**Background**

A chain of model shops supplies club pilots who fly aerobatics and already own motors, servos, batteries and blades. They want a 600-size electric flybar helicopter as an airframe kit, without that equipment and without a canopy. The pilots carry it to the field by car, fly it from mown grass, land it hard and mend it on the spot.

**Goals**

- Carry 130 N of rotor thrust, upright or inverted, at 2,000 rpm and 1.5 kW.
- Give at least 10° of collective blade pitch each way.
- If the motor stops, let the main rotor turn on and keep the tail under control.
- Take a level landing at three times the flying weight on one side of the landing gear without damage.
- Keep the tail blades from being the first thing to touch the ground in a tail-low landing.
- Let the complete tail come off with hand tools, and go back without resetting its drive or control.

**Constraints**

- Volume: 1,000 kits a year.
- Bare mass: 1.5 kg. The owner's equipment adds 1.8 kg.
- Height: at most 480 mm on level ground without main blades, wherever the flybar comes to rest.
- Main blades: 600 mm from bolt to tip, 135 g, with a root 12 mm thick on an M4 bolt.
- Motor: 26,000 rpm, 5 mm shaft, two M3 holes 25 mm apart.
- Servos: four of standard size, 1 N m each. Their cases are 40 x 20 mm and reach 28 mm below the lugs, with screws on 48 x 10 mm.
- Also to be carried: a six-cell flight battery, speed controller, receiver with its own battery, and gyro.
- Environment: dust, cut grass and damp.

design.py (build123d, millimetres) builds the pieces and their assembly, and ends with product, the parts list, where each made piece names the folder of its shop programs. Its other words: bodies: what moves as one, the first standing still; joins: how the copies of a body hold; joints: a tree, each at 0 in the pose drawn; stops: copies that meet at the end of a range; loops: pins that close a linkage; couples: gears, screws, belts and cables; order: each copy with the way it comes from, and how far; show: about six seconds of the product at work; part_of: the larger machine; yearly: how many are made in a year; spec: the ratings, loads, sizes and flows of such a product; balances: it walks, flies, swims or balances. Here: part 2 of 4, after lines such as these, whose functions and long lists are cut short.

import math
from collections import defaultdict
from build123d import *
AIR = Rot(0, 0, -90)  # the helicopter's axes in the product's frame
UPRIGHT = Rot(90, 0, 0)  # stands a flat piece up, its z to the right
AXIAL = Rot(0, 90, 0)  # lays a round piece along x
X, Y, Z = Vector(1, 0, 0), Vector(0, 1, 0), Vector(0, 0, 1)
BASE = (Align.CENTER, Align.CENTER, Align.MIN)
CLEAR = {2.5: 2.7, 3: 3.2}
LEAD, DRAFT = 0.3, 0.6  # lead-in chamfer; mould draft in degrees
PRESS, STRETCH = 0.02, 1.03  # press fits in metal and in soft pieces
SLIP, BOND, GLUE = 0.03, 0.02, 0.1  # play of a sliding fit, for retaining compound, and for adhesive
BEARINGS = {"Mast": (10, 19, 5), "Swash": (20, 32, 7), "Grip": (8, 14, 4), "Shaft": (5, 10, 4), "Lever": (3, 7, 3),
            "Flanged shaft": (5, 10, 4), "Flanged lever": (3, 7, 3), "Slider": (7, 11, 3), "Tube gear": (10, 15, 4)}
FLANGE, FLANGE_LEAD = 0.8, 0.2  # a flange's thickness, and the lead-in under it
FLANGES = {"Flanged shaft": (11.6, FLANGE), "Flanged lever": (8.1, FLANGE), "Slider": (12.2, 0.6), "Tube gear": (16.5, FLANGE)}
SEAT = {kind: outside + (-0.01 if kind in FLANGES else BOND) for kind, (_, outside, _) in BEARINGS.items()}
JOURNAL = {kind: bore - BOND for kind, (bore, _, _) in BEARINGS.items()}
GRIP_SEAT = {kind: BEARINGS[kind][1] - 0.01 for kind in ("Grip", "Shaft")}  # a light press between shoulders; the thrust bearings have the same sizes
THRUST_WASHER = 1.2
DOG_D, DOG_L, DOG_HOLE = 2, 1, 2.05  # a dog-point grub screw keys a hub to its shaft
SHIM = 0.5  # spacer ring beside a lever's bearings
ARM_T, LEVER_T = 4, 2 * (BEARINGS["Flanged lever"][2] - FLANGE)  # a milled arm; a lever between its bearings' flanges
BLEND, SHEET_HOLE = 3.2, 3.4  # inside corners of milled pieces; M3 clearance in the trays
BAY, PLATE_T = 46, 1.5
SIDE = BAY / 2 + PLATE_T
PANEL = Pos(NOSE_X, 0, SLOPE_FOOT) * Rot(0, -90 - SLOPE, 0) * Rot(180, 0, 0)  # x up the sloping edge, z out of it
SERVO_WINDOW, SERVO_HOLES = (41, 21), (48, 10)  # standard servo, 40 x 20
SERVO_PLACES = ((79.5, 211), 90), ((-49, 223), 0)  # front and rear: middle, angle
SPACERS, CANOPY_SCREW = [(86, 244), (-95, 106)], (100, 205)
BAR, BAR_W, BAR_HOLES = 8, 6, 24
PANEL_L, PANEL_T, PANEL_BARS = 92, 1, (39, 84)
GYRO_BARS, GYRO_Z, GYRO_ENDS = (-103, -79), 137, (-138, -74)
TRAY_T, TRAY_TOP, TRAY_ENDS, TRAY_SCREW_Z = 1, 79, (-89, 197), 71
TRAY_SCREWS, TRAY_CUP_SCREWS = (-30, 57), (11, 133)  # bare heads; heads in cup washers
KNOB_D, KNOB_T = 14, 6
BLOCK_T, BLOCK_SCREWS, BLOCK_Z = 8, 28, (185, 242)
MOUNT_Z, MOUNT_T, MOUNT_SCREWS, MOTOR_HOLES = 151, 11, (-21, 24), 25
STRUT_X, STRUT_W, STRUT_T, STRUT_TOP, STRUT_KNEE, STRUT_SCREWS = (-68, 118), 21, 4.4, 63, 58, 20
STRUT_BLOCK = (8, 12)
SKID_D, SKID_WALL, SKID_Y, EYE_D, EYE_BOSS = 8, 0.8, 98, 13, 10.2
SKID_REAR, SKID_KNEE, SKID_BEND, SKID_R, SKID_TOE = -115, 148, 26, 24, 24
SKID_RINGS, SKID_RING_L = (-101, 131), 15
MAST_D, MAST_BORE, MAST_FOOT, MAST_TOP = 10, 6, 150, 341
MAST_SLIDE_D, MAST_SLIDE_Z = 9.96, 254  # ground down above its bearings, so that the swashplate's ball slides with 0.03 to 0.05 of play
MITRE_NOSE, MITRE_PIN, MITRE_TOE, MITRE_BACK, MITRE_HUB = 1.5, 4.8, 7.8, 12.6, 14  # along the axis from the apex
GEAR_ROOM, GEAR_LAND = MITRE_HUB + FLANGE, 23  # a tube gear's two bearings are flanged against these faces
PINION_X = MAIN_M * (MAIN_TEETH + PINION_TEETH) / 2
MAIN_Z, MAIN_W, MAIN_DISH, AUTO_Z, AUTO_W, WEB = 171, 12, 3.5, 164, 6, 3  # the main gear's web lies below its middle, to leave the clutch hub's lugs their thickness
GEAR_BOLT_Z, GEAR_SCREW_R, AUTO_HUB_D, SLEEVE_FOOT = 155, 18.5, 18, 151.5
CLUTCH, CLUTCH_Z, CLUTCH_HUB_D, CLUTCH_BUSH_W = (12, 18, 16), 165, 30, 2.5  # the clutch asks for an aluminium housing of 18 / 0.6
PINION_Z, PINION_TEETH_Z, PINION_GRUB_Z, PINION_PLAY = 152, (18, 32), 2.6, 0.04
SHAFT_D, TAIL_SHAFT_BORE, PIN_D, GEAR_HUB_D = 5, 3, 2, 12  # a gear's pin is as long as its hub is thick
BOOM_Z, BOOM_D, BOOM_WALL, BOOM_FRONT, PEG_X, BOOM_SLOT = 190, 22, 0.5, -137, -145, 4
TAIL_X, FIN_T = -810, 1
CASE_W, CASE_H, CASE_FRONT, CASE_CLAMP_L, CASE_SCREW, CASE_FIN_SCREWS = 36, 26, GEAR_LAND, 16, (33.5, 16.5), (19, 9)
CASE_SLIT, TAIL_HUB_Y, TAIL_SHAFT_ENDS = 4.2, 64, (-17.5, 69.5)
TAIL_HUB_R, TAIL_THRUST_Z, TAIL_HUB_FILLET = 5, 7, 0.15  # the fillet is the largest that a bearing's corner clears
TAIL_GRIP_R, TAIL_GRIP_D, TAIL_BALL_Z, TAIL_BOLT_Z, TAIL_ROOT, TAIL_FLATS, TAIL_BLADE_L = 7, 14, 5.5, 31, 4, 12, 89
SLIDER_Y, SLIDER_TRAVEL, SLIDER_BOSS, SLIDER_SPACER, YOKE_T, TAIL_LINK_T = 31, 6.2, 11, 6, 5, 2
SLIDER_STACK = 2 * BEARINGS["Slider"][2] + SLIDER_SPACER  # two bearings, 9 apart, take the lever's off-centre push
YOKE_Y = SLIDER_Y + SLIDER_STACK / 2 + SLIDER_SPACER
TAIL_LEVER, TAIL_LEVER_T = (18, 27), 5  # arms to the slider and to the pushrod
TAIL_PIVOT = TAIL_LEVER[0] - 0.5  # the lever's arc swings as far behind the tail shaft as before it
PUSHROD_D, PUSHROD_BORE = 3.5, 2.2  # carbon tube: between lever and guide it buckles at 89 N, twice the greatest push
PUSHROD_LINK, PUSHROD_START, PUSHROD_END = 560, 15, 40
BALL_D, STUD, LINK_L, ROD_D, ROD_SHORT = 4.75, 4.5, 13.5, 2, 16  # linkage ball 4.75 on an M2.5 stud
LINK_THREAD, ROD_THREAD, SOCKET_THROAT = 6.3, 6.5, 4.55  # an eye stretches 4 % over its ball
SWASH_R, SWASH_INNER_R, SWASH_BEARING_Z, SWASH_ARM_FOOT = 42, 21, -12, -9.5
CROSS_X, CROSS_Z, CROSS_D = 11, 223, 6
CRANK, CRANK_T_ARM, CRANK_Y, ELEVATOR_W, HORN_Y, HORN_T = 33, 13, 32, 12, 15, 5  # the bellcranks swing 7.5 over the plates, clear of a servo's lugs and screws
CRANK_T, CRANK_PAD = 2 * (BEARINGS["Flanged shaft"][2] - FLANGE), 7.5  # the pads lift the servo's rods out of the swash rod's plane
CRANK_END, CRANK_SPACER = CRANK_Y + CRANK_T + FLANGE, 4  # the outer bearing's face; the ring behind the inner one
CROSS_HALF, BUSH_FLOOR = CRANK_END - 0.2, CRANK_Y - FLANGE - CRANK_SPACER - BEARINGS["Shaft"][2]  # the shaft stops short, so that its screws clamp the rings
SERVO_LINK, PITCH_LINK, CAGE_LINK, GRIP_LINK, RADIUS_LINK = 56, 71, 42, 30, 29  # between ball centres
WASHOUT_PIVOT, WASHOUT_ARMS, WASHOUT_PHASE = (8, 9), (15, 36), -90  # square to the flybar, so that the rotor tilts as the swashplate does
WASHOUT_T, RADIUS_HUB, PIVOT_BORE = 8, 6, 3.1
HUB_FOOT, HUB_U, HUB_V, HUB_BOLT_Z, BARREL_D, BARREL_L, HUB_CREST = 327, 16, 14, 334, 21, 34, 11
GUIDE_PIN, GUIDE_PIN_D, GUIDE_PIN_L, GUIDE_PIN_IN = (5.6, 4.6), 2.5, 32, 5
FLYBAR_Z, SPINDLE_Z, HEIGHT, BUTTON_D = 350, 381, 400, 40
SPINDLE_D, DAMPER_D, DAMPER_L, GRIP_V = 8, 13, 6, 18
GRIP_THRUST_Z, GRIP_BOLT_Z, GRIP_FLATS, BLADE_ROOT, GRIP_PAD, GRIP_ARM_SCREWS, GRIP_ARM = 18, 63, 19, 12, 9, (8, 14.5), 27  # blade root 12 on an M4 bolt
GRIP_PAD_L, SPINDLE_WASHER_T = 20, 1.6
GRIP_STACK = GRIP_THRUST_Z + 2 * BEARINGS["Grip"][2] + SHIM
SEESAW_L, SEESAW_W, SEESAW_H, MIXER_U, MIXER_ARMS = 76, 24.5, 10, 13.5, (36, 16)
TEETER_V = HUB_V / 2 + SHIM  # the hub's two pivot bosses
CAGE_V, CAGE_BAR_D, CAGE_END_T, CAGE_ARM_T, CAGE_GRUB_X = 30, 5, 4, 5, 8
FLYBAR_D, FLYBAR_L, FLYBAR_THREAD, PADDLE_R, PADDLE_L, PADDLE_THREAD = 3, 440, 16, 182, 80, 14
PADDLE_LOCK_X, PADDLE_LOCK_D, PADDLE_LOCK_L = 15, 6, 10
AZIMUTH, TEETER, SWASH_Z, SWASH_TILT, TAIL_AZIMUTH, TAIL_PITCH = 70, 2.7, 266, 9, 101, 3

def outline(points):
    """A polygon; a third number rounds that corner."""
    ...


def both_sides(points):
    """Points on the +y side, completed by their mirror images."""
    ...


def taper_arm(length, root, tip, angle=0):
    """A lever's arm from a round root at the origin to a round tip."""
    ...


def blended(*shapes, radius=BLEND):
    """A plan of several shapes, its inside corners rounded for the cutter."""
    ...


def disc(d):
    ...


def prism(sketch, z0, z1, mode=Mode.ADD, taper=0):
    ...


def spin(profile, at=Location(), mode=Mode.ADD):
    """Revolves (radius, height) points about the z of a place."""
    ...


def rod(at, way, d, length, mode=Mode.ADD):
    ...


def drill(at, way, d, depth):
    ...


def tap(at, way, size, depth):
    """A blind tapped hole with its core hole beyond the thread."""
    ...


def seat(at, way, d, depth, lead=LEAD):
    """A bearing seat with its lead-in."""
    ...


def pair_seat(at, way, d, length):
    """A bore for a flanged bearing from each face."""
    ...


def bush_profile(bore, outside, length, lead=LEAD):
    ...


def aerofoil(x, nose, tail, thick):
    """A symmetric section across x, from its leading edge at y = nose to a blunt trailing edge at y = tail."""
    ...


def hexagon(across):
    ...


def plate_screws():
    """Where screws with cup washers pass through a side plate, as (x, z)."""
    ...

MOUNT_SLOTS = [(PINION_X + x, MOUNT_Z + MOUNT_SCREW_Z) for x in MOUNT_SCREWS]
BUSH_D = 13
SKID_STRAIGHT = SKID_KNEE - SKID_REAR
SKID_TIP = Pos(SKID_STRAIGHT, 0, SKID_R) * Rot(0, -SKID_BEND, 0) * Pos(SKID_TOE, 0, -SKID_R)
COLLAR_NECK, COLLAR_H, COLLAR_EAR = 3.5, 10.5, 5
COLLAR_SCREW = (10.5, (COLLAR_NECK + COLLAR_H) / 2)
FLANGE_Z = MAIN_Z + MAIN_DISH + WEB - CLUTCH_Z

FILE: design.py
# ---------------------------------------------------------------- tail gearbox and rotor
def make_tail_case():
    """About the point where the torque tube's axis meets the tail shaft's."""
    side, top, ear = CASE_W / 2, CASE_H / 2, 5.5
    pivot, mouth = TAIL_PIVOT, CASE_FRONT + CASE_CLAMP_L
    with BuildPart() as part:
        extrude(Plane.XZ * outline(both_sides([(-8, 6, 5), (9, top, 10), (CASE_FRONT, top)])), amount=side, both=True)
        prism(outline(both_sides([(-12, GEAR_ROOM), (GEAR_ROOM, GEAR_ROOM, 4.2)])), -top, top, Mode.SUBTRACT)
        arm = [(MITRE_HUB - 3, -side + 1), (MITRE_HUB - 3, -side - 3, 5), (pivot - 4, -SLIDER_Y - 4, 3.9), (pivot + 4, -SLIDER_Y - 4, 3.9), (pivot + 4, 3 - SLIDER_Y, 4), (CASE_FRONT, -side), (CASE_FRONT, -side + 1)]
        prism(outline(arm), -top, -top + 5)
        ring = blended(disc(CASE_H - 1), outline(both_sides([(0, ear), (CASE_SCREW[1] + 3.5, ear, 1)])))
        extrude(Plane(origin=(CASE_FRONT, 0, 0), x_dir=Z, z_dir=X) * ring, amount=CASE_CLAMP_L)
        drill((CASE_FRONT, -side, top + 7.2), Y, 14.4, CASE_W)  # the cutter's run-out behind the ears
        seat((mouth, 0, 0), -X, BOOM_D, CASE_CLAMP_L)
        prism(outline(both_sides([(CASE_FRONT + 2, CASE_SLIT / 2), (mouth, CASE_SLIT / 2)])), 9, CASE_H, Mode.SUBTRACT)
        pair_seat((GEAR_ROOM, 0, 0), X, SEAT["Tube gear"], GEAR_LAND - GEAR_ROOM)
        drill((CASE_SCREW[0], 0, CASE_SCREW[1]), -Y, CLEAR[2.5], ear)
        drill((CASE_SCREW[0], 0, CASE_SCREW[1]), Y, 2.5, ear)
        drill((pivot, -SLIDER_Y, -top), Z, 3, 5)
        for s in (1, -1):
            seat((0, s * GEAR_ROOM, 0), s * Y, SEAT["Flanged shaft"], side - GEAR_ROOM, FLANGE_LEAD)  # flanges inside, against the rotor's and the gear's thrust
            tap((CASE_FIN_SCREWS[0], side, s * CASE_FIN_SCREWS[1]), -Y, 3, 6)
    return part.part


TAIL_LEVER_Z = CASE_H / 2 + SHIM + FLANGE  # below the tail shaft
TAIL_SOCKET_Z = SLIDER_BOSS + STUD - TAIL_LEVER_Z


def make_tail_lever():
    """x toward the slider's ball, y toward the pushrod's."""
    with BuildPart() as part:
        prism(taper_arm(TAIL_LEVER[0], 4, 3.8), TAIL_SOCKET_Z - 1, TAIL_SOCKET_Z + 1)
        prism(taper_arm(TAIL_LEVER[1], 4, 3, 90), 0, TAIL_LEVER_T)
        prism(Pos(0, 8) * taper_arm(TAIL_LEVER[1] - 13, 1.9, 1.4, 90), 2, TAIL_LEVER_T, Mode.SUBTRACT)
        spin([(0, 0), (5.4, 0), (5.5, TAIL_SOCKET_Z), (5.4, TAIL_LEVER_T), (0, TAIL_LEVER_T)])
        drill((0, 0, LEVER_T), Z, FLANGES["Flanged lever"][0] + 0.3, TAIL_LEVER_T)
        pair_seat((0, 0, 0), Z, BEARINGS["Flanged lever"][1] - 0.04, LEVER_T)
        ball_socket(Pos(TAIL_LEVER[0], 0, TAIL_SOCKET_Z))
        drill((0, TAIL_LEVER[1], 0), Z, 2.5, TAIL_LEVER_T)
    return part.part


SLEEVE_ENDS = (CASE_W / 2 + SLIDER_TRAVEL, TAIL_HUB_Y - TAIL_HUB_R - SLIDER_TRAVEL)  # the gearbox and the hub bound its travel
SLIDER_D, SLIDER_THREAD = BEARINGS["Slider"][0], SLEEVE_ENDS[1] - YOKE_Y + 1.5
SLIDER_W = SLIDER_STACK - 2 * FLANGES["Slider"][1]


def make_slider_sleeve():
    """The yoke screws on its end and draws bearings and spacers against its flange."""
    (z0, z1), r, bore = SLEEVE_ENDS, SLIDER_D / 2, (SHAFT_D + SLIP) / 2
    shoulder = SLIDER_Y - SLIDER_STACK / 2
    with BuildPart() as part:
        spin([(bore, z0 + LEAD), (bore + LEAD, z0), (4.1, z0), (4.1, shoulder), (r, shoulder), (r, z1 - LEAD), (r - LEAD, z1), (bore, z1)])
    return part.part


def make_slider_ring():
    with BuildPart() as part:
        with BuildSketch():
            Circle(7)
            add(outline(both_sides([(0, 6.5), (SLIDER_BOSS, 2.4)])))
        extrude(amount=SLIDER_W / 2, both=True)
        pair_seat((0, 0, -SLIDER_W / 2), Z, SEAT["Slider"], SLIDER_W)
        drill((0, 0, 0), X, 2.5, SLIDER_BOSS)
    return part.part


TAIL_BALL_R, TAIL_BALL_T = TAIL_GRIP_R + TAIL_BALL_Z, TAIL_GRIP_D / 2 + STUD
YOKE_FACE = TAIL_BALL_T - TAIL_LINK_T / 2 - 0.2


def make_pitch_yoke():
    arm = [(-4, 5.8, 5), (TAIL_BALL_R - 6, 5.8, BLEND), (TAIL_BALL_R - 2.5, YOKE_FACE), (TAIL_BALL_R + 2.5, YOKE_FACE), (TAIL_BALL_R + 2.5, 3.5, 2), (7, -1, 4)]
    with BuildPart() as part:
        prism(outline(arm + [(-x, -y, *r) for x, y, *r in arm]), 0, YOKE_T)
        drill((0, 0, 0), Z, SLIDER_D, YOKE_T)
        for s in (1, -1):
            tap((s * TAIL_BALL_R, s * YOKE_FACE, YOKE_T / 2), -s * Y, 2, 4.4)
    return part.part


def ball_eye():
    """A link's eye at the origin; it snaps over a linkage ball along z."""
    rod((0, 0, -1), Z, 7.6, 2)


def ball_socket(at=Location()):
    """A socket whose throats flare at 30 degrees, so that a thumb presses it on."""
    r, throat = BALL_D / 2 + 0.03, SOCKET_THROAT / 2
    waist = math.sqrt(r * r - throat * throat)
    flare = throat + (1.1 - waist) * math.tan(math.radians(30))
    with BuildSketch(Plane.XZ, mode=Mode.PRIVATE) as section:
        with BuildLine():
            Polyline((throat, waist), (flare, 1.1), (0, 1.1), (0, -1.1), (flare, -1.1), (throat, -waist))
            ThreePointArc((throat, -waist), (r, 0), (throat, waist))
        make_face()
    revolve(at * section.sketch, Axis(at), mode=Mode.SUBTRACT)


TAIL_LINK = TAIL_HUB_Y + TAIL_BALL_T * math.sin(math.radians(-TAIL_PITCH)) - YOKE_Y - YOKE_T / 2


def make_tail_link():
    with BuildPart() as part:
        prism(taper_arm(TAIL_LINK, 3.8, 3), -TAIL_LINK_T / 2, TAIL_LINK_T / 2)
        ball_socket()
        drill((TAIL_LINK, 0, -TAIL_LINK_T), Z, PIVOT_BORE, 2 * TAIL_LINK_T)
    return part.part


def pivot_sleeve(length):
    with BuildPart() as part:
        spin(bush_profile(2.05, PIVOT_BORE - 0.1, length, 0.1))
    return part.part


def make_tail_link_sleeve():
    return pivot_sleeve(TAIL_LINK_T + 0.4)


TAIL_STACK = TAIL_THRUST_Z + 2 * BEARINGS["Shaft"][2] + 1  # to the outer bearing's face, past the thrust bearing and a shim


def make_tail_hub():
    """Its two spindles lie along z; the tail shaft passes along x."""
    end, r = TAIL_GRIP_R + TAIL_STACK, SHAFT_D / 2
    half = [(TAIL_HUB_R, 4), (3.2, 5.8), (3.2, TAIL_GRIP_R), (r, TAIL_GRIP_R, TAIL_HUB_FILLET), (r, end - LEAD), (r - LEAD, end), (0, end)]
    with BuildPart() as part:
        spin([(x, -z, *rest) for x, z, *rest in half[::-1]] + half)
        drill((-6, 0, 0), X, SHAFT_D + SLIP, 12)
        drill((0, 0, 0), Y, 3, 6)
        for s in (1, -1):
            tap((0, 0, s * end), -s * Z, 3, 8.5)
    return part.part


def fork(root, bolt_z, floor, flats, tip):
    """Cuts a turned grip's fork: flats for the bolt, the slot for the blade's root, and a round end."""
    for s in (1, -1):
        with Locations((0, s * (flats / 2 + 5), bolt_z)):
            Box(40, 10, 4 * bolt_z, mode=Mode.SUBTRACT)
    extrude(Plane.ZY * outline(both_sides([(floor, root / 2, root / 2 - 0.1), (2 * bolt_z, root / 2)])), amount=20, both=True, mode=Mode.SUBTRACT)
    extrude(Plane.ZX * outline(both_sides([(-1, 2 * tip), (bolt_z - 2 * tip, 2 * tip), (bolt_z, tip + 0.1), (bolt_z + tip - 0.5, tip / 2, tip / 2)])), amount=20, both=True, mode=Mode.INTERSECT)


def tail_grip_profile():
    r, bore, width, end = TAIL_GRIP_D / 2, GRIP_SEAT["Shaft"] / 2, BEARINGS["Shaft"][2], TAIL_BOLT_Z + TAIL_GRIP_D / 2
    return [(bore + LEAD, 0), (r - 0.5, 0), (r, 0.5), (r, end), (bore + 0.2, end), (bore + 0.2, TAIL_STACK + 1.5), (bore, TAIL_STACK + 0.5), (bore, TAIL_THRUST_Z), (3.6, TAIL_THRUST_Z), (3.6, width), (bore, width), (bore, LEAD)]


def make_tail_grip():
    with BuildPart() as part:
        spin(tail_grip_profile())
        fork(TAIL_ROOT, TAIL_BOLT_Z, 19, TAIL_FLATS, TAIL_GRIP_D / 2)
        drill((0, -TAIL_GRIP_D, TAIL_BOLT_Z), Y, 3.1, 2 * TAIL_GRIP_D)
        drill((0, 0, TAIL_BALL_Z), X, 2.5, TAIL_GRIP_D)
    return part.part


def make_tail_blade():
    """From its bolt along x, leading edge toward y."""
    with BuildPart() as part:
        loft([aerofoil(9, 4.5, -5, 3.2), aerofoil(24, 8, -20, 2.8), aerofoil(TAIL_BLADE_L - 5, 8, -19, 2), aerofoil(TAIL_BLADE_L, 5, -15, 1.6)], ruled=True)
        prism(outline(both_sides([(-6, 6, 5.9), (12, 6, 2)])), -TAIL_ROOT / 2, TAIL_ROOT / 2)
        drill((0, 0, -TAIL_ROOT), Z, 3.1, 2 * TAIL_ROOT)
    return part.part


# ---------------------------------------------------------------- controls
def make_shaft_bush():
    outside, width = SEAT["Shaft"], BEARINGS["Shaft"][2]
    r, flange = (BUSH_D - GLUE) / 2, SIDE - BUSH_FLOOR
    with BuildPart() as part:
        spin([(3.8, -1), (r - LEAD, -1), (r, -1 + LEAD), (r, flange), (8.5, flange), (8.5, width - 0.8), (7.7, width), (outside / 2 + LEAD, width), (outside / 2, width - LEAD), (outside / 2, 0), (3.8, 0)])
    return part.part


DOG_PLACES = [(0, Y), (-HORN_Y - HORN_T / 2, X)]  # under the elevator lever and under its horn


def make_elevator_shaft():
    half = [(CROSS_D / 2, BUSH_FLOOR), (SHAFT_D / 2, BUSH_FLOOR), (SHAFT_D / 2, CROSS_HALF - LEAD), (SHAFT_D / 2 - LEAD, CROSS_HALF), (0, CROSS_HALF)]
    with BuildPart() as part:
        spin([(x, -z) for x, z in half[::-1]] + half)
        for s in (1, -1):
            tap((0, 0, s * CROSS_HALF), -s * Z, 3, 7)
        for z, way in DOG_PLACES:
            drill(z * Z + way * (CROSS_D / 2 - DOG_L), way, DOG_HOLE, CROSS_D)
    return part.part


def make_bellcrank():
    """The long arm lifts the swashplate; the owner's servo works the two short ones, push and pull."""
    boss = 14
    with BuildPart() as part:
        prism(blended(disc(boss), taper_arm(CRANK, 4.5, 3), *[taper_arm(CRANK_T_ARM, 4, 3, s * 90) for s in (1, -1)]), 0, ARM_T)
        rod((0, 0, 0), Z, boss, CRANK_T)
        pair_seat((0, 0, 0), Z, SEAT["Flanged shaft"], CRANK_T)
        drill((CRANK, 0, 0), Z, 2.5, ARM_T)
        for s in (1, -1):
            rod((0, s * CRANK_T_ARM, 0), Z, 5, CRANK_PAD)
            drill((0, s * CRANK_T_ARM, 0), Z, 2.5, CRANK_PAD)
    return part.part


A_ARM_W = 20
A_ARM_SLEEVE = (A_ARM_W - ELEVATOR_W) / 2 + 0.2


def make_elevator_lever():
    with BuildPart() as part:
        prism(blended(taper_arm(CRANK, 5.5, 3.5), taper_arm(3, 5.4, 3.5, 90)), -ELEVATOR_W / 2, ELEVATOR_W / 2)
        prism(Pos(CRANK / 2 + 1, 0) * outline(both_sides([(-9, 2.5, 2.4), (9, 2.2, 2.1)])), -ELEVATOR_W / 2, ELEVATOR_W / 2, Mode.SUBTRACT)
        seat((0, 0, ELEVATOR_W / 2), -Z, CROSS_D + SLIP, ELEVATOR_W)
        for s in (1, -1):
            tap((CRANK, 0, s * ELEVATOR_W / 2), -s * Z, 2, 4.6)
        drill((0, 0, 0), Y, 3, 7)
    return part.part


def make_elevator_horn():
    with BuildPart() as part:
        for s in (1, -1):
            prism(taper_arm(CRANK_T_ARM, 6.5, 3, s * 90), 0, HORN_T)
            drill((0, s * CRANK_T_ARM, 0), Z, 2.5, HORN_T)
        seat((0, 0, HORN_T), -Z, CROSS_D + SLIP, HORN_T)
        drill((0, 0, HORN_T / 2), X, 3, 7)
    return part.part


def make_a_arm():
    """Hinged on the elevator lever, it lifts the swashplate's front and keeps its outer ring from turning."""
    inner, outer, end = ELEVATOR_W / 2 + 0.15, A_ARM_W / 2, SERVO_LINK
    with BuildPart() as part:
        ball_eye()
        prism(outline(both_sides([(2, 2.2), (8, 2.4)])), -1, 1)
        prism(outline(both_sides([(7, 2.4), (end - 14, outer, 10), (end, outer), (end, inner), (end - 8, inner, 1.5)])), -1.8, 1.8)
        prism(outline(both_sides([(21, 1.6, 1.5), (end - 13, 6, 2)])), -2, 2, Mode.SUBTRACT)
        for s in (1, -1):
            rod((end, s * inner, 0), s * Y, 6, outer - inner)
        drill((end, -outer, 0), Y, PIVOT_BORE, 2 * outer)
        ball_socket()
    return part.part


def make_a_arm_sleeve():
    return pivot_sleeve(A_ARM_SLEEVE)


def swash_outer_profile():
    outside, foot, rim = SEAT["Swash"], SWASH_BEARING_Z, SWASH_R - STUD
    top = foot + BEARINGS["Swash"][2]
    return [(14, foot - 1.5), (19, foot - 1.5), (19.5, foot - 1), (19.5, SWASH_ARM_FOOT), (27, SWASH_ARM_FOOT), (rim, -3), (rim, 3), (30, 3), (25, top), (outside / 2 + LEAD, top), (outside / 2, top - LEAD), (outside / 2, foot), (14, foot)]


def make_swash_outer_ring():
    plan = blended(disc(39), *[outline(both_sides([(0, 4.5), (SWASH_R, 3)])).rotate(Axis.Z, 120 * k) for k in range(3)], radius=6)
    with BuildPart() as part:
        spin(swash_outer_profile())
        prism(plan, -20, 10, Mode.INTERSECT)
        for at in PolarLocations(SWASH_R - STUD, 3):
            tap(at.position, -at.position, 2.5, 5)
    return part.part


SWASH_BALL = (16, 9, 19, 6)  # spherical plain bearing GE10: sphere, its width, outside, its width


def make_swash_inner_ring():
    foot, rim, half = SWASH_BEARING_Z, SWASH_INNER_R - STUD, SWASH_BALL[3] / 2
    bore, width, seat_r = JOURNAL["Swash"], BEARINGS["Swash"][2], (SWASH_BALL[2] - PRESS) / 2
    with BuildPart() as part:
        spin([(9.3, foot), (bore / 2 - LEAD, foot), (bore / 2, foot + LEAD), (bore / 2, foot + width), (11.8, foot + width), (11.8, -3.5), (rim, -3.5), (rim, half - 0.5), (rim - 0.5, half),
              (seat_r + LEAD, half), (seat_r, half - LEAD), (seat_r, -half), (8.5, -half), (8.5, -8)])
        for at in PolarLocations(rim, 4):
            tap(at.position, -at.position, 2.5, 4.8)
    return part.part


def guide_pins():
    """The washout's two guide pins, in the hub's axes."""
    return [Vector(*GUIDE_PIN), -Vector(*GUIDE_PIN)]


def make_washout_base():
    (along, across), half = WASHOUT_PIVOT, WASHOUT_T / 2
    with BuildPart() as part:
        prism(outline(both_sides([(-along - 3.5, across, 2), (along + 3.5, across, 2)])), -half, half)
        rod((0, 0, -half), -Z, 12, WASHOUT_T)
        seat((0, 0, -3 * half), Z, MAST_SLIDE_D + SLIP, 2 * WASHOUT_T)
        for pin in guide_pins():
            drill(pin.rotate(Axis.Z, -WASHOUT_PHASE) - half * Z, Z, GUIDE_PIN_D + 0.05, WASHOUT_T)
        for s in (1, -1):
            tap((s * along, s * across, 0), -s * Y, 3, 6)
    return part.part


def pivot_lever(arms, threads):
    """A straight lever between two flanged bearings, with a tapped hole at each end and a slot in its longer arm."""
    with BuildPart() as part:
        prism(blended(disc(10), taper_arm(arms[0], 4, 3, 180), taper_arm(arms[1], 4, 3)), 0, LEVER_T)
        for arm, s, size in zip(arms, (-1, 1), threads):
            drill((s * arm, 0, 0), Z, size, LEVER_T)
            if arm == max(arms):
                prism(Pos(s * (arm / 2 + 1), 0) * outline(both_sides([(7 - arm / 2, 1.5, 1.4), (arm / 2 - 7, 1.5, 1.4)])), 0, LEVER_T, Mode.SUBTRACT)
        pair_seat((0, 0, 0), Z, SEAT["Flanged lever"], LEVER_T)
    return part.part


def make_washout_arm():
    return pivot_lever(WASHOUT_ARMS, (2, 2.5))


def make_mixing_arm():
    return pivot_lever(MIXER_ARMS, (2.5, 2.5))


RADIUS_SIDE = WASHOUT_PIVOT[1] + SHIM + FLANGE  # from the link's eye to the washout arm's inner face
RADIUS_CRANK = RADIUS_SIDE + LEVER_T + 0.2  # and to the link's hub, which lies outside the arm


def make_radius_link():
    near, far = RADIUS_CRANK, RADIUS_CRANK + RADIUS_HUB
    with BuildPart() as part:
        ball_eye()
        prism(outline(both_sides([(2, 2.2), (6, 2.2)])), -1, 1)
        prism(outline([(5, 2.2), (6.5, 2.2, 2), (16, far, 8), (RADIUS_LINK, far), (RADIUS_LINK, near), (20, near, 3), (9.5, -2.2, 6), (5, -2.2)]), -1.6, 1.6)
        rod((RADIUS_LINK, near, 0), Y, 6, RADIUS_HUB)
        drill((RADIUS_LINK, near, 0), Y, PIVOT_BORE, RADIUS_HUB)
        ball_socket()
    return part.part


def make_radius_link_sleeve():
    return pivot_sleeve(RADIUS_HUB + 0.4)


def make_ball_link():
    with BuildPart() as part:
        ball_eye()
        spin([(0, 3), (0.95, 3), (2.1, 6), (2.1, LINK_L), (0, LINK_L)], AXIAL)
        prism(outline(both_sides([(2, 2.6), (6.5, 1.6)])), -1, 1)
        tap((LINK_L, 0, 0), -X, ROD_D, LINK_THREAD)
        ball_socket()
    return part.part


def link_rod(link):
    """Wire with an M2 thread at each end, for a link of that length between ball centres."""
    with BuildPart() as part:
        rod((0, 0, 0), Z, ROD_D, link - ROD_SHORT)
    return part.part


def make_swash_rod():
    return link_rod(SERVO_LINK)


def make_pitch_rod():
    return link_rod(PITCH_LINK)


def make_cage_rod():
    return link_rod(CAGE_LINK)


def make_grip_rod():
    return link_rod(GRIP_LINK)


def make_tail_pushrod():
    return make_ring(PUSHROD_BORE, PUSHROD_D, PUSHROD_LINK - 2 * PUSHROD_START)


def make_pushrod_end():
    """One thread takes the ball link, the other keys the epoxy in the tube."""
    return link_rod(PUSHROD_END)


# ---------------------------------------------------------------- rotor head
def make_rotor_hub():
    """About the spindle's middle: x along the flybar, y along the spindle."""
    foot, flybar = HUB_FOOT - SPINDLE_Z, FLYBAR_Z - SPINDLE_Z
    with BuildPart() as part:
        extrude(Plane.ZX * taper_arm(HUB_CREST, BARREL_D / 2, 2), amount=BARREL_L / 2, both=True)
        split(bisect_by=Plane.XY.offset(HUB_CREST), keep=Keep.BOTTOM)  # the button's seat
        extrude(Plane.ZX * blended(disc(BARREL_D), outline(both_sides([(0, HUB_U / 2), (foot, HUB_U / 2)])), radius=6), amount=HUB_V / 2, both=True)
        rod((0, -TEETER_V, flybar), Y, 4.4, 2 * TEETER_V)
        drill((0, -BARREL_L / 2, 0), Y, 9.5, BARREL_L)
        extrude(Plane.ZY * Pos(flybar, 0) * outline(both_sides([(-6, 2.7, 2.6), (6, 2.7, 2.6)])), amount=HUB_U, both=True, mode=Mode.SUBTRACT)
        seat((0, 0, foot), Z, MAST_SLIDE_D + SLIP, MAST_TOP - HUB_FOOT + 0.5)
        drill((0, -HUB_V, HUB_BOLT_Z - SPINDLE_Z), Y, 3.1, 2 * HUB_V)
        drill((0, 0, 0), Z, 3, HUB_CREST)
        for s, pin in zip((1, -1), guide_pins()):
            seat((0, s * BARREL_L / 2, 0), -s * Y, DAMPER_D, DAMPER_L)
            drill((0, 0, flybar), s * Y, 3, HUB_V)
            drill(pin + foot * Z, Z, GUIDE_PIN_D + BOND, GUIDE_PIN_IN + 0.6)
    return part.part


def make_head_button():
    top = HEIGHT - SPINDLE_Z - HUB_CREST
    with BuildPart() as part:
        spin([(1.6, 0), (3, 0), (3, top - 4), (5, top - 1.8), (BUTTON_D / 2, top - 1.2), (BUTTON_D / 2, top - LEAD), (BUTTON_D / 2 - LEAD, top), (3.36, top), (1.6, top - 1.76)])
    return part.part


def make_spindle():
    end = GRIP_V + GRIP_STACK
    with BuildPart() as part:
        spin([(r, z - end) for r, z in bush_profile(0, SPINDLE_D, 2 * end)])
        for s in (1, -1):
            tap((0, 0, s * end), -s * Z, 4, 10.5)
    return part.part


def make_spindle_washer():
    """Hands the blade's pull from the outer bearing's inner ring to the spindle's screw."""
    with BuildPart() as part:
        spin(bush_profile(4.1, 9.8, SPINDLE_WASHER_T, 0.1))
    return part.part


def make_damper():
    with BuildPart() as part:
        spin(bush_profile(SPINDLE_D / STRETCH, DAMPER_D * STRETCH, DAMPER_L, 0.5))
    return part.part


def blade_grip_profile():
    bore, width, end = GRIP_SEAT["Grip"] / 2, BEARINGS["Grip"][2], GRIP_BOLT_Z + 9.5
    return [(bore + LEAD, 0), (9.4, 0), (10, 0.6), (10, 20), (11, 32), (11, end), (bore + 0.2, end), (bore + 0.2, GRIP_STACK + 1.5), (bore, GRIP_STACK + 0.5), (bore, GRIP_THRUST_Z), (5.3, GRIP_THRUST_Z), (5.3, width), (bore, width), (bore, LEAD)]


def make_blade_grip():
    with BuildPart() as part:
        spin(blade_grip_profile())
        fork(BLADE_ROOT, GRIP_BOLT_Z, 36, GRIP_FLATS, 9.5)
        with Locations((GRIP_PAD + 2, 0, 0)):  # the arm's pad
            Box(4, 20, GRIP_PAD_L, align=BASE, mode=Mode.SUBTRACT)
        drill((0, -GRIP_FLATS, GRIP_BOLT_Z), Y, 4.1, 2 * GRIP_FLATS)
        for z in GRIP_ARM_SCREWS:
            drill((0, 0, z), X, 2.5, GRIP_PAD)
    return part.part


def make_grip_arm():
    """x across the grip, y along it."""
    back = GRIP_PAD + ARM_T
    with BuildPart() as part:
        prism(outline([(GRIP_PAD, 18), (GRIP_PAD, 1), (15, -ARM_T, 4), (GRIP_ARM + 3.5, -ARM_T, 1), (GRIP_ARM + 3.5, 0, 1), (back, 0, 3.2), (back, 18, 1)]), -3, 3)
        for y in GRIP_ARM_SCREWS:
            drill((GRIP_PAD, y, 0), X, CLEAR[2.5], ARM_T)
        drill((GRIP_ARM, 0, 0), -Y, 2.5, ARM_T)
    return part.part


TEETER_LAND = TEETER_V + LEVER_T / 2  # where the flanges of the seesaw's pivot bearings lie


def make_seesaw():
    side, end, window = SEESAW_W / 2, SEESAW_L / 2, TEETER_V + 0.2
    half = [(-end, 5.2), (-24, 5.2, 6), (-18, side, 2), (18, side, 2), (24, 5.2, 6), (end, 5.2)]
    with BuildPart() as part:
        prism(outline(both_sides(half)), -SEESAW_H / 2, SEESAW_H / 2)
        prism(outline(both_sides([(-10.5, window, 2.6), (10.5, window, 2.6)])), -SEESAW_H / 2, SEESAW_H / 2, Mode.SUBTRACT)
        drill((-end, 0, 0), X, 4.8, SEESAW_L)
        for s in (1, -1):
            drill((0, s * TEETER_LAND, 0), s * Y, FLANGES["Flanged lever"][0] + 0.2, side)
            seat((0, s * TEETER_LAND, 0), -s * Y, SEAT["Flanged lever"], TEETER_LAND, FLANGE_LEAD)
            seat((s * end, 0, 0), -s * X, SEAT["Lever"], BEARINGS["Lever"][2])
            tap((s * MIXER_U, -s * side, 0), s * Y, 3, 6)
    return part.part


def make_cage_end():
    hub, half = 12.5, 4.5
    with BuildPart() as part:
        prism(outline(both_sides([(0, CAGE_V + 3, 1), (CAGE_END_T, CAGE_V + 3, 1), (CAGE_END_T, CAGE_V - 4, 4), (hub, 4.5)])), -CAGE_ARM_T / 2, CAGE_ARM_T / 2)
        prism(outline(both_sides([(0, 4.5), (hub, 4.5)])), -half, half)
        for s in (1, -1):
            prism(outline([(2.5, s * 6.5, 1.6), (9, s * 6.5, 1.6), (2.5, s * 23, 1.6)]), -half, half, Mode.SUBTRACT)
            drill((0, s * CAGE_V, 0), X, CLEAR[2.5], CAGE_END_T)
        drill((0, 0, 0), X, FLYBAR_D + 0.05, hub)
        drill((CAGE_GRUB_X, 0, -half), Z, 3, 2 * half)
    return part.part


CAGE_U = SEESAW_L / 2 + SHIM


def make_cage_bar():
    with BuildPart() as part:
        spin([(r, z - CAGE_U) for r, z in bush_profile(0, CAGE_BAR_D, 2 * CAGE_U)])
        drill((-CAGE_BAR_D, 0, 0), X, 2.5, 2 * CAGE_BAR_D)
        for s in (1, -1):
            tap((0, 0, s * CAGE_U), -s * Z, 2.5, 5.5)
    return part.part


def make_flybar():
    with BuildPart() as part:
        Cylinder(FLYBAR_D / 2, FLYBAR_L)
    return part.part


PADDLE_BORE = FLYBAR_L / 2 - PADDLE_R


def paddle_socket():
    """The plain part of its bore, with draft."""
    return [(0, 0), (FLYBAR_D / 2 + 0.35, 0), (FLYBAR_D / 2 + 0.1, PADDLE_BORE - PADDLE_THREAD), (0, PADDLE_BORE - PADDLE_THREAD)]


def make_paddle():
    """From its root along x, leading edge toward y."""
    with BuildPart() as part:
        loft([aerofoil(4, 10, -24, 4.2), aerofoil(14, 13, -31, 4.4), aerofoil(PADDLE_L, 13, -31, 4.2)], ruled=True)
        prism(outline([(PADDLE_L + 2, 18), (PADDLE_L + 2, -35), (PADDLE_L - 11, -35)]), -5, 5, Mode.SUBTRACT)
        spin([(0, 0), (3.6, 0), (4, 1), (4, 26), (3.2, PADDLE_BORE), (1, PADDLE_BORE + 10), (0, PADDLE_BORE + 10)], AXIAL)
        spin([(0, -4.2), (4.4, -4.2), (4.5, 0), (4.4, 4.2), (0, 4.2)], Pos(PADDLE_LOCK_X, 0, 0))
        spin(paddle_socket(), AXIAL, Mode.SUBTRACT)
        tap((0, 0, 0), X, FLYBAR_D, PADDLE_BORE + 1)
        drill((PADDLE_LOCK_X, 0, -PADDLE_LOCK_L), Z, PADDLE_LOCK_D + 0.05, 2 * PADDLE_LOCK_L)
    return part.part


def make_paddle_lock():
    """A cross pin in the paddle's root; the flybar passes through it, and its grub screw keeps the paddle from unscrewing."""
    with BuildPart() as part:
        spin([(r, z - PADDLE_LOCK_L / 2) for r, z in bush_profile(0, PADDLE_LOCK_D, PADDLE_LOCK_L)])
        drill((-PADDLE_LOCK_D, 0, 0), X, FLYBAR_D + 0.1, 2 * PADDLE_LOCK_D)
        drill((0, 0, -PADDLE_LOCK_L), Z, 3, 2 * PADDLE_LOCK_L)
    return part.part


# ---------------------------------------------------------------- bought parts
HEADS = {2: (3.8, 1.5), 2.5: (4.5, 2), 3: (5.5, 2.5), 4: (7, 3)}  # head, key


def shank(size, length):
    tip = 0.12 * size
    return [(0, -length), (size / 2 - tip, -length), (size / 2, tip - length), (size / 2, 0)]


def make_cap_screw(size, length):  # ISO 4762
    head, key = HEADS[size]
    with BuildPart() as part:
        spin(shank(size, length) + [(head / 2, 0), (head / 2, 0.9 * size), (head / 2 - 0.1 * size, size), (0, size)])
        prism(hexagon(key), size, 0.45 * size, Mode.SUBTRACT)
    return part.part


def make_button_screw(length):  # ISO 7380, M3
    with BuildPart() as part:
        spin(shank(3, length) + [(2.85, 0), (2.85, 0.25), (2.6, 0.66), (1.3, 1.65), (0, 1.65)])
        prism(hexagon(2), 1.65, 0.65, Mode.SUBTRACT)
    return part.part


def make_countersunk_screw(length):  # ISO 10642, M3
    with BuildPart() as part:
        spin(shank(3, length)[:-1] + [(1.5, -1.86), (3.36, 0), (0, 0)])
        prism(hexagon(2), 0, -1.3, Mode.SUBTRACT)
    return part.part


def make_grub_screw(length):  # ISO 4026, M3
    with BuildPart() as part:
        spin(shank(3, length) + [(0, 0)])
        prism(hexagon(1.5), 0, -1.2, Mode.SUBTRACT)
    return part.part


def make_dog_screw():  # ISO 4028, M3 x 4
    with BuildPart() as part:
        spin([(0, -4), (DOG_D / 2, -4), (DOG_D / 2, DOG_L - 4), (1.5, DOG_L - 3.5), (1.5, 0), (0, 0)])
        prism(hexagon(1.5), 0, -1.2, Mode.SUBTRACT)
    return part.part


def make_locknut(size):  # ISO 10511
    across, flats, height = {2.5: (5, 2, 2.75), 3: (5.5, 2.4, 4), 4: (7, 3.2, 5)}[size]
    with BuildPart() as part:
        prism(hexagon(across), 0, flats)
        spin([(0, flats), (0.47 * across, flats), (0.4 * across, height), (0, height)])
        drill((0, 0, 0), Z, size, height)
    return part.part


def make_ring(bore, outside, width):
    with BuildPart() as part:
        rod((0, 0, 0), Z, outside, width)
        drill((0, 0, 0), Z, bore, width)
    return part.part


def make_dowel(d, length):  # ISO 8734
    with BuildPart() as part:
        spin(bush_profile(0, d, length, d / 10))
    return part.part


def make_spring_pin(length):  # ISO 8752, as fitted; it runs from its middle along z
    wall, taper, slot = 0.4, 0.45, 0.24
    with BuildPart() as part:
        Cylinder(PIN_D / 2, length)
        chamfer(part.edges().filter_by(GeomType.CIRCLE), taper, wall / 2)
        Cylinder(PIN_D / 2 - wall, length, mode=Mode.SUBTRACT)
        with Locations((0, -PIN_D / 2, 0)):
            Box(slot, PIN_D, length, mode=Mode.SUBTRACT)
    return part.part


CUP_FLOOR = 1


def make_cup_washer():
    with BuildPart() as part:
        spin([(1.6, 0), (4, 0), (4, 1), (3.2, 2.6), (2.85, 2.6), (2.85, CUP_FLOOR), (1.6, CUP_FLOOR)])
    return part.part


def make_ball_stud(length):
    with BuildPart() as part:
        spin(shank(2.5, length) + [(1.1, 0), (1.1, STUD), (0, STUD)])
        prism(hexagon(4), 0, 1)
        with Locations((0, 0, STUD)):
            Sphere(BALL_D / 2)
    return part.part


def make_inner_ring(kind):
    bore, outside, width = BEARINGS[kind]
    r, big, corner = bore / 2, bore / 2 + 0.16 * (outside - bore), 0.15
    with BuildPart() as part:
        spin([(r, corner), (r + corner, 0), (big, 0), (big, width), (r + corner, width), (r, width - corner)])
    return part.part


def make_outer_ring(kind):
    """A flange lies at z = 0."""
    bore, outside, width = BEARINGS[kind]
    with BuildPart() as part:
        rod((0, 0, 0), Z, outside, width)
        if kind in FLANGES:
            rod((0, 0, 0), Z, *FLANGES[kind])
        drill((0, 0, 0), Z, bore + 0.32 * (outside - bore) + 0.3, width)
    return part.part


def make_thrust_race(kind):
    """The housing washer with the caged balls."""
    bore, outside, width = BEARINGS[kind]
    r, big, t = bore / 2 + 0.1, outside / 2, THRUST_WASHER
    with BuildPart() as part:
        spin([(r, 0), (big, 0), (big, t), (big - 0.6, t), (big - 0.6, width - t), (r + 0.5, width - t), (r + 0.5, t), (r, t)])
    return part.part


def make_thrust_washer(kind):
    bore, outside, _ = BEARINGS[kind]
    return make_ring(bore, outside - 0.2, THRUST_WASHER)


def make_swash_ball():
    with BuildPart() as part:
        Sphere(SWASH_BALL[0] / 2)
        Box(20, 20, SWASH_BALL[1], mode=Mode.INTERSECT)
        Cylinder(MAST_D / 2, 20, mode=Mode.SUBTRACT)
    return part.part


def make_swash_ball_ring():
    with BuildPart() as part:
        Cylinder(SWASH_BALL[2] / 2, SWASH_BALL[3])
        Sphere(SWASH_BALL[0] / 2 + 0.03, mode=Mode.SUBTRACT)
    return part.part


def point(frame, *xyz):
    return (frame * Pos(*xyz)).position


def axis(frame, way=Z):
    return point(frame, *way) - frame.position


def facing(frame, xyz, way):
    """A place at a point of a frame, with its z along a way of that frame."""
    return frame * Plane(origin=xyz, z_dir=way).location


def solve(error, low, high):
    """Where a closed loop of links fits, between two settings."""
    rising = error(high) > error(low)
    for _ in range(32):
        middle = (low + high) / 2
        low, high = (low, middle) if (error(middle) > 0) == rising else (middle, high)
    return middle


def swung(frame, tip, target, length, most=50):
    """A frame turned about its z until its tip lies a link's length from a target."""
    return frame * Rot(0, 0, solve(lambda a: (point(frame * Rot(0, 0, a), *tip) - target).length - length, -most, most))


def link_frame(ball, toward, eye):
    x = (toward - ball).normalized()
    return Plane(origin=ball, x_dir=x, z_dir=eye - x * eye.dot(x)).location


def hinged_link(ball, pin, hinge):
    return link_frame(ball, pin, (pin - ball).cross(hinge))


SIDES = (Rot(0, 0, 0), Rot(0, 0, 180))  # the two halves of a rotor
HEAD = AIR * Rot(0, 0, AZIMUTH)
WASHOUT = HEAD * Rot(0, 0, WASHOUT_PHASE)
OUTER = AIR * Pos(0, 0, SWASH_Z) * Rot(0, SWASH_TILT, 0)
INNER = OUTER * Rot(0, 0, solve(lambda a: point(OUTER * Rot(0, 0, a), 1, 0, 0).dot(axis(WASHOUT, Y)), AZIMUTH + WASHOUT_PHASE - 20, AZIMUTH + WASHOUT_PHASE + 20))

CRANKS = {s: swung(AIR * Pos(CROSS_X, s * CRANK_Y, CROSS_Z) * Rot(-90 * s, 0, 0) * Rot(0, 0, 180), (CRANK, 0, ARM_T + STUD), point(OUTER * Rot(0, 0, 120 * s), SWASH_R, 0, 0), SERVO_LINK) for s in (-1, 1)}
ELEVATOR = swung(AIR * Pos(CROSS_X, 0, CROSS_Z) * UPRIGHT, (CRANK, 0, 0), point(OUTER, SWASH_R, 0, 0), SERVO_LINK)
SEESAW = HEAD * Pos(0, 0, FLYBAR_Z) * Rot(0, TEETER, 0)
MIXERS = [swung(SEESAW * side * Pos(MIXER_U, -SEESAW_W / 2 - SHIM - FLANGE - LEVER_T, 0) * Rot(-90, 0, 0), (-MIXER_ARMS[0], 0, -STUD), point(INNER * side, 0, -SWASH_INNER_R, 0), PITCH_LINK) for side in SIDES]
GRIPS = [swung(HEAD * side * Pos(0, -GRIP_V, SPINDLE_Z) * UPRIGHT, (GRIP_ARM, 0, STUD), point(mixer, MIXER_ARMS[1], 0, -STUD), GRIP_LINK) for side, mixer in zip(SIDES, MIXERS)]
CAGE_BALL = CAGE_V + CAGE_BAR_D / 2 + STUD


def washout_arm(side, height):
    pivot = WASHOUT * side * Pos(-WASHOUT_PIVOT[0], -RADIUS_SIDE, height) * UPRIGHT
    return swung(pivot, (-WASHOUT_ARMS[0], 0, -RADIUS_SIDE), point(INNER * side, -SWASH_INNER_R, 0, 0), RADIUS_LINK)


def cage_rise(side, height):
    """How far one washout arm lifts its side of the flybar cage."""
    cage = swung(SEESAW * side * AXIAL, (0, -CAGE_BALL, 0), point(washout_arm(side, height), WASHOUT_ARMS[1], 0, -STUD), CAGE_LINK)
    return math.degrees(math.asin(axis(cage, -Y).dot(axis(SEESAW))))


WASHOUT_Z = solve(lambda z: sum(cage_rise(side, z) for side in SIDES), SWASH_Z + RADIUS_LINK, SWASH_Z + RADIUS_LINK + 9)
CAGE_ROLL = -cage_rise(SIDES[0], WASHOUT_Z)
CAGE = SEESAW * Rot(CAGE_ROLL, 0, 0)
TAIL = AIR * Pos(TAIL_X, 0, BOOM_Z)
TAIL_ROTOR = TAIL * UPRIGHT * Rot(0, 0, TAIL_AZIMUTH)

# ---------------------------------------------------------------- places, joins, joints and order of assembly
# Screws into metal take thread locker, those into plastic instant adhesive; all nuts are locknuts.
PLACES, BODIES = defaultdict(list), defaultdict(list, frame=[])
JOINS, JOINTS, LOOPS, ORDER = [], [], [], []


def place(piece, at, body):
    PLACES[piece].append(at)
    BODIES[body].append(copy := f"{piece}-{len(PLACES[piece])}")
    return copy


def put(steps, copies, way=None, travel=None):
    steps.append({"put": copies, **({"from": way, "travel": travel} if steps else {})})


def fit(steps, piece, at, body="frame", way=Z, travel=20, **joins):
    """Places a copy and brings it in from a way of its own axes; press=, glue= or clamp= name what it is joined to."""
    put(steps, [copy := place(piece, at, body)], axis(at, way), travel)
    JOINS.extend([copy, other, how] for how, other in joins.items())
    return copy


def fit_group(steps, name, inside, way=None, travel=20):
    ORDER.append({"group": name, "steps": inside})
    put(steps, ["@" + name], way, travel)


def by_path(steps, *moves):
    """The last step leaves its place by several straight moves."""
    steps[-1] = {"put": steps[-1]["put"], "path": list(moves)}


def swing_off(steps, pivot, eye, way, travel):
    """The last step is a rod: it swings about a pivot until an eye is off its ball, then leaves along a way of its own."""
    arm = eye.position - pivot
    about = Axis(pivot, arm.cross(axis(eye)))
    angle = math.degrees((STUD + min(travel, 6) * max(0, -way.dot(axis(eye)))) / arm.length)
    steps[-1].update({"turn": {"at": pivot, "axis": about.direction, "angle": angle}, "from": way.rotate(Axis((0, 0, 0), about.direction), angle), "travel": travel})


def fit_bearing(steps, kind, at, housing, body, shaft_body, way=Z, travel=12, how="glue"):
    """Both rings go in together; gives the inner one."""
    outer, inner = place(f"{kind} bearing outer ring", at, body), place(f"{kind} bearing inner ring", at, shaft_body)
    put(steps, [outer, inner], axis(at, way), travel)
    if housing:
        JOINS.append([outer, housing, how])
    return inner


def fit_bearing_pair(steps, kind, frame, length, housing, body, shaft_body):
    """Flanged bearings in both faces of a housing that reaches a length along z; gives their inner rings."""
    faces = (frame, facing(frame, (0, 0, length), -Z))
    return [fit_bearing(steps, kind, at * Pos(0, 0, -FLANGES[kind][1]), housing, body, shaft_body, -Z, how="press") for at in faces]


def run_on(shaft, *rings):
    JOINS.extend([ring, shaft, "press"] for ring in rings)  # a push fit without interference, made and undone by hand


def fit_thrust_bearing(steps, name, kind, at, grip, body, shaft_body, travel):
    race, washer = place(f"{name} race", at, body), place(f"{name} washer", at * Pos(0, 0, BEARINGS[kind][2] - THRUST_WASHER), shaft_body)
    put(steps, [race, washer], axis(at), travel)
    JOINS.append([race, grip, "press"])


def fit_dog_screw(steps, frame, z, way, shaft_d, body):
    fit(steps, "Dog screw M3x4", facing(frame, z * Z + way * (shaft_d / 2 + 4 - DOG_L), way), body, travel=6)


def fit_frame_screw(steps, at, length=8):
    fit(steps, "Cup washer", at, travel=5)
    fit(steps, f"Screw M3x{length}", at * Pos(0, 0, CUP_FLOOR))


def fit_stud(steps, frame, xyz, way, body, piece="Ball stud"):
    """Gives the body and the place of the stud's ball."""
    fit(steps, piece, at := facing(frame, xyz, way), body, travel=6)
    return body, at * Pos(0, 0, STUD)


def joint(kind, on, moves, frame, way=Z, name=None, **more):
    JOINTS.append({"name": name or moves, "type": kind, "on": on, "moves": moves, "at": frame.position, "axis": axis(frame, way), **more})


def from_pose(ends, pose):
    return [round(end - pose, 1) for end in ends]


def close_on_ball(body, ball):
    LOOPS.append({"between": [body, ball[0]], "type": "ball", "at": ball[1].position, "axis": axis(ball[1])})


def close_on_bearing(still, turning, frame, width):
    """Two ball bearings, a width apart, keep two bodies on one axis."""
    LOOPS.extend({"between": [still, turning], "at": point(frame, 0, 0, z), "axis": axis(frame)} for z in (-width / 2, width / 2))


def fit_rod(steps, name, piece, first, second):
    """A rod with a ball link screwed on each end, snapped on two balls. The nylon grips the thread, and the links can't turn once they are on."""
    ends = [link_frame(a[1].position, b[1].position, axis(a[1])) for a, b in ((first, second), (second, first))]
    bench = []
    fit(bench, piece, ends[0] * Pos(ROD_SHORT / 2, 0, 0) * AXIAL, name)
    for end in ends:
        fit(bench, "Ball link", end, name, -X, 8)
    fit_group(steps, name, bench)
    swing_off(steps, ends[0].position, ends[1], axis(ends[0]), BALL_D / 2 + 1.2)
    joint("ball", first[0], name, ends[0])
    close_on_ball(name, second)


def lever_bearings(bench, lever, frame, body, on):
    fit_bearing_pair(bench, "Flanged lever", frame, LEVER_T, lever, body, on)


def fit_lever(steps, bench, frame, body, on, way=Z, **more):
    """A lever's pivot: spacer ring, lever, spacer ring and screw."""
    foot = frame if way == Z else facing(frame, (0, 0, LEVER_T), -Z)
    fit(steps, "Spacer ring 3", foot * Pos(0, 0, -FLANGE - SHIM), on, travel=8)
    fit_group(steps, body, bench, axis(foot), 12)
    fit(steps, "Spacer ring 3", foot * Pos(0, 0, LEVER_T + FLANGE), on, travel=8)
    fit(steps, "Button screw M3x12", foot * Pos(0, 0, LEVER_T + FLANGE + SHIM), on, travel=14)
    joint("hinge", on, body, frame, **more)


def on_plate(x, z, s):
    return facing(AIR, (x, s * SIDE, z), s * Y)


def build_frame(steps):
    """Gives the inner rings of the mast's bearings and the ball studs of the controls."""
    plates = {-1: fit(steps, "Side plate", AIR * Pos(0, -BAY / 2, 0) * UPRIGHT)}
    rings = []
    for k, at in enumerate((AIR * Pos(0, 0, BLOCK_Z[0] + BLOCK_T) * Rot(180, 0, 0), AIR * Pos(0, 0, BLOCK_Z[1]))):
        block = fit(bench := [], "Bearing block", at)
        rings.append(fit_bearing(bench, "Mast", at * Pos(0, 0, BLOCK_T - BEARINGS["Mast"][2]), block, "frame", "rotor"))
        fit_group(steps, f"bearing block {k + 1}", bench, axis(AIR, Y))
    for x, z in SPACERS:
        fit(steps, "Spacer", facing(AIR, (x, -BAY / 2, z), Y))
    for x in PANEL_BARS:
        fit(steps, "Cross bar", AIR * PANEL * Pos(x, 0, 0), way=-Y)
    bench, deck = [], AIR * Pos(0, 0, GYRO_Z + BAR / 2)
    fit(bench, "Gyro tray", deck)
    for x in GYRO_BARS:
        fit(bench, "Cross bar", deck * Pos(x, 0, 0), way=-Z)
        for s in (1, -1):
            fit(bench, "Button screw M3x6", deck * Pos(x, s * BAR_HOLES / 2, TRAY_T))
    fit_group(steps, "gyro tray", bench, axis(AIR, Y))
    fit(steps, "Battery tray", AIR * Pos(0, 0, TRAY_TOP), way=Y)
    for x in STRUT_X:
        fit(steps, "Strut block", AIR * Pos(x, 0, STRUT_TOP + STRUT_BLOCK[1]), way=-Z)

    fit(bench := [], "Elevator shaft", ELEVATOR, "elevator")
    fit(bench, "Elevator lever", ELEVATOR, "elevator", travel=45)
    fit(bench, "Elevator horn", horn := ELEVATOR * Pos(0, 0, -HORN_Y - HORN_T), "elevator", -Z, 25)
    for z, way in DOG_PLACES:
        fit_dog_screw(bench, ELEVATOR, z, way, CROSS_D, "elevator")
    for s in (1, -1):
        fit_stud(bench, horn, (0, s * CRANK_T_ARM, HORN_T), Z, "elevator")
    fit_group(steps, "elevator", bench, axis(AIR, Y))
    plates[1] = fit(steps, "Side plate", AIR * Pos(0, SIDE, 0) * UPRIGHT, way=-Z)

    balls = {}
    for s, name in ((-1, "right"), (1, "left")):
        for x, z in plate_screws():
            fit_frame_screw(steps, on_plate(x, z, s))
        for x in STRUT_X:
            fit(steps, "Frame knob", on_plate(x, TRAY_SCREW_Z, s))
            fit(steps, "Screw M3x12", on_plate(x, TRAY_SCREW_Z, s) * Pos(0, 0, KNOB_T / 2))
        for x, z, wall, cup in [(x, TRAY_SCREW_Z, TRAY_T, x in TRAY_CUP_SCREWS) for x in TRAY_SCREWS + TRAY_CUP_SCREWS] + [(*CANOPY_SCREW, 0, True)]:
            at = on_plate(x, z, s)
            fit_frame_screw(steps, at) if cup else fit(steps, "Screw M3x8", at)
            fit(steps, "Locknut M3", facing(at, (0, 0, -PLATE_T - wall), -Z), travel=8)
        fit(steps, "Screw M3x8", on_plate(GYRO_BARS[1], GYRO_Z, s))
        (x, z), _ = SERVO_PLACES[0]
        for k in (1, -1):
            fit(steps, "Servo spacer", AIR * Plane(origin=(x, s * SIDE, z + k * SERVO_HOLES[0] / 2), x_dir=Z, z_dir=s * Y).location, glue=plates[s])
        at, crank = facing(AIR, (CROSS_X, s * BUSH_FLOOR, CROSS_Z), s * Y), f"{name} bellcrank"
        bush = fit(steps, "Shaft bush", at, glue=plates[s])
        fit_bearing(steps, "Shaft", at, bush, "frame", "elevator", travel=20)
        fit(steps, "Bellcrank spacer", at * Pos(0, 0, BEARINGS["Shaft"][2]), "elevator", travel=16)
        fit_bearing_pair(bench := [], "Flanged shaft", CRANKS[s], CRANK_T, fit(bench, "Bellcrank", CRANKS[s], crank), crank, "elevator")
        balls[s] = fit_stud(bench, CRANKS[s], (CRANK, 0, ARM_T), Z, crank)
        for k in (1, -1):
            fit_stud(bench, CRANKS[s], (0, k * CRANK_T_ARM, CRANK_PAD), Z, crank)
        fit_group(steps, crank, bench, axis(at), 12)
        fit(steps, "Bellcrank washer", at := CRANKS[s] * Pos(0, 0, CRANK_END - CRANK_Y), "elevator", travel=5)
        fit(steps, "Button screw M3x6", at * Pos(0, 0, SHIM), "elevator")
    return rings, balls


def build_landing_gear(steps):
    eye = EYE_D / 2
    for x in STRUT_X:
        fit(steps, "Strut", AIR * Pos(x, 0, 0) * Rot(0, 0, 90) * UPRIGHT, way=-Y)
        for s in (1, -1):
            fit(steps, "Washer M3", at := facing(AIR, (x, s * STRUT_SCREWS / 2, STRUT_TOP - STRUT_T), -Z))
            fit(steps, "Screw M3x12", at * Pos(0, 0, 0.5))
    for s in (1, -1):
        at = AIR * Pos(SKID_REAR, s * SKID_Y, eye)
        rear, front = (at * Pos(x - SKID_REAR, 0, 0) * AXIAL for x in SKID_RINGS)
        skid = fit(bench := [], "Skid", at)
        fit(bench, "Skid ring", front, way=-Z, travel=SKID_STRAIGHT, press=skid)
        fit_group(steps, f"skid {s}", bench, axis(at, X), SKID_STRAIGHT)
        fit(steps, "Skid ring", rear, way=-Z, travel=40, press=skid)
        for end in (facing(at, (0, 0, 0), -X), at * SKID_TIP * AXIAL):
            fit(steps, "Skid plug", end, press=skid)
        for x in STRUT_X:
            fit(steps, "Grub screw M3x6", AIR * Pos(x, s * SKID_Y, eye + SKID_D / 2 + 6))


def build_main_drive(steps, rings):
    hub = fit(bench := [], "Clutch hub", at := AIR * Pos(0, 0, CLUTCH_Z), "rotor")
    fit(bench, "Roller clutch", at, "rotor", press=hub)
    for z, way in ((-CLUTCH_BUSH_W, -Z), (CLUTCH[2], Z)):
        fit(bench, "Clutch bush", at * Pos(0, 0, z), "rotor", way, press=hub)
    fit(bench, "Main gear", AIR * Pos(0, 0, MAIN_Z), "rotor", -Z)
    for k in range(4):
        fit(bench, "Button screw M3x6", facing(at * Rot(0, 0, 90 * k), (GEAR_SCREW_R, 0, FLANGE_Z - WEB), -Z), "rotor")
    fit(bench, "Clutch sleeve", HEAD * Pos(0, 0, SLEEVE_FOOT), "rotor", travel=35)  # the rollers grip it under drive, and it runs on in the bushes when the motor stops; jointed as under drive
    fit(bench, "Autorotation gear", HEAD * Pos(0, 0, AUTO_Z), "rotor", -Z)
    fit_group(steps, "gear stack", bench, axis(AIR, -Y), 90)
    collar = fit(steps, "Mast collar", at := AIR * Pos(0, 0, BLOCK_Z[0] + BEARINGS["Mast"][2]) * Rot(0, 0, 90), "rotor")
    by_path(steps, axis(AIR) * 8, axis(AIR, -X) * 160)
    mast = fit(steps, "Mast", HEAD * Pos(0, 0, MAST_FOOT), "rotor", travel=110)
    run_on(mast, *rings)
    JOINS.append([collar, mast, "clamp"])
    fit(steps, "Screw M3x10", facing(at, (COLLAR_SCREW[0], -COLLAR_EAR, COLLAR_SCREW[1]), -Y), "rotor", travel=12)
    fit(steps, "Screw M3x25", facing(HEAD, (-AUTO_HUB_D / 2, 0, GEAR_BOLT_Z), -X), "rotor", travel=30)
    fit(steps, "Locknut M3", facing(HEAD, (AUTO_HUB_D / 2, 0, GEAR_BOLT_Z), X), "rotor", travel=9)
    joint("hinge", "frame", "rotor", AIR * Pos(0, 0, BLOCK_Z[1]), -Z, after=FLAT)

    mount = fit(bench := [], "Motor mount", at := AIR * Pos(PINION_X, 0, MOUNT_Z))
    ring = fit_bearing(bench, "Mast", at * Pos(0, 0, MOUNT_T - BEARINGS["Mast"][2]), mount, "frame", "pinion")
    run_on(fit(bench, "Pinion", at := AIR * Pos(PINION_X, 0, PINION_Z) * Rot(0, 0, 180), "pinion", travel=15), ring)
    fit(bench, "Grub screw M3x3", facing(at, (-MAST_D / 2 - 0.5, 0, PINION_GRUB_Z), -X), "pinion", travel=28)
    fit_group(steps, "motor mount", bench)
    by_path(steps, axis(AIR, X) * 3, axis(AIR, -Z) * 62, axis(AIR, X) * 120)
    for s in (1, -1):
        for x, z in MOUNT_SLOTS:
            fit_frame_screw(steps, on_plate(x, z, s))
    joint("hinge", "frame", "pinion", at * Pos(0, 0, 7))
    fit(steps, "Front panel", AIR * PANEL)
    for x in PANEL_BARS:
        for s in (1, -1):
            fit(steps, "Button screw M3x6", AIR * PANEL * Pos(x, s * BAR_HOLES / 2, PANEL_T))


def fit_gear_pin(steps, gear, at, z, way, body):
    fit(steps, "Pin 2x12", facing(at, (0, 0, z), way), body, travel=16, press=gear)


def fit_tube_gear(steps, at, housing):
    """Its two bearings go into their housing first, or onto its hub if the housing is split."""
    gear = None if housing else fit(steps, "Tube gear", at, "torque tube")
    faces = (at * Pos(0, 0, MITRE_HUB), facing(at, (0, 0, GEAR_LAND + FLANGE), -Z))
    rings = [fit_bearing(steps, "Tube gear", face, housing, "frame", "torque tube", way, 24, "press") for face, way in zip(faces, (-Z if housing else Z, -Z))]
    run_on(gear or fit(steps, "Tube gear", at, "torque tube", -Z, 35), *rings)
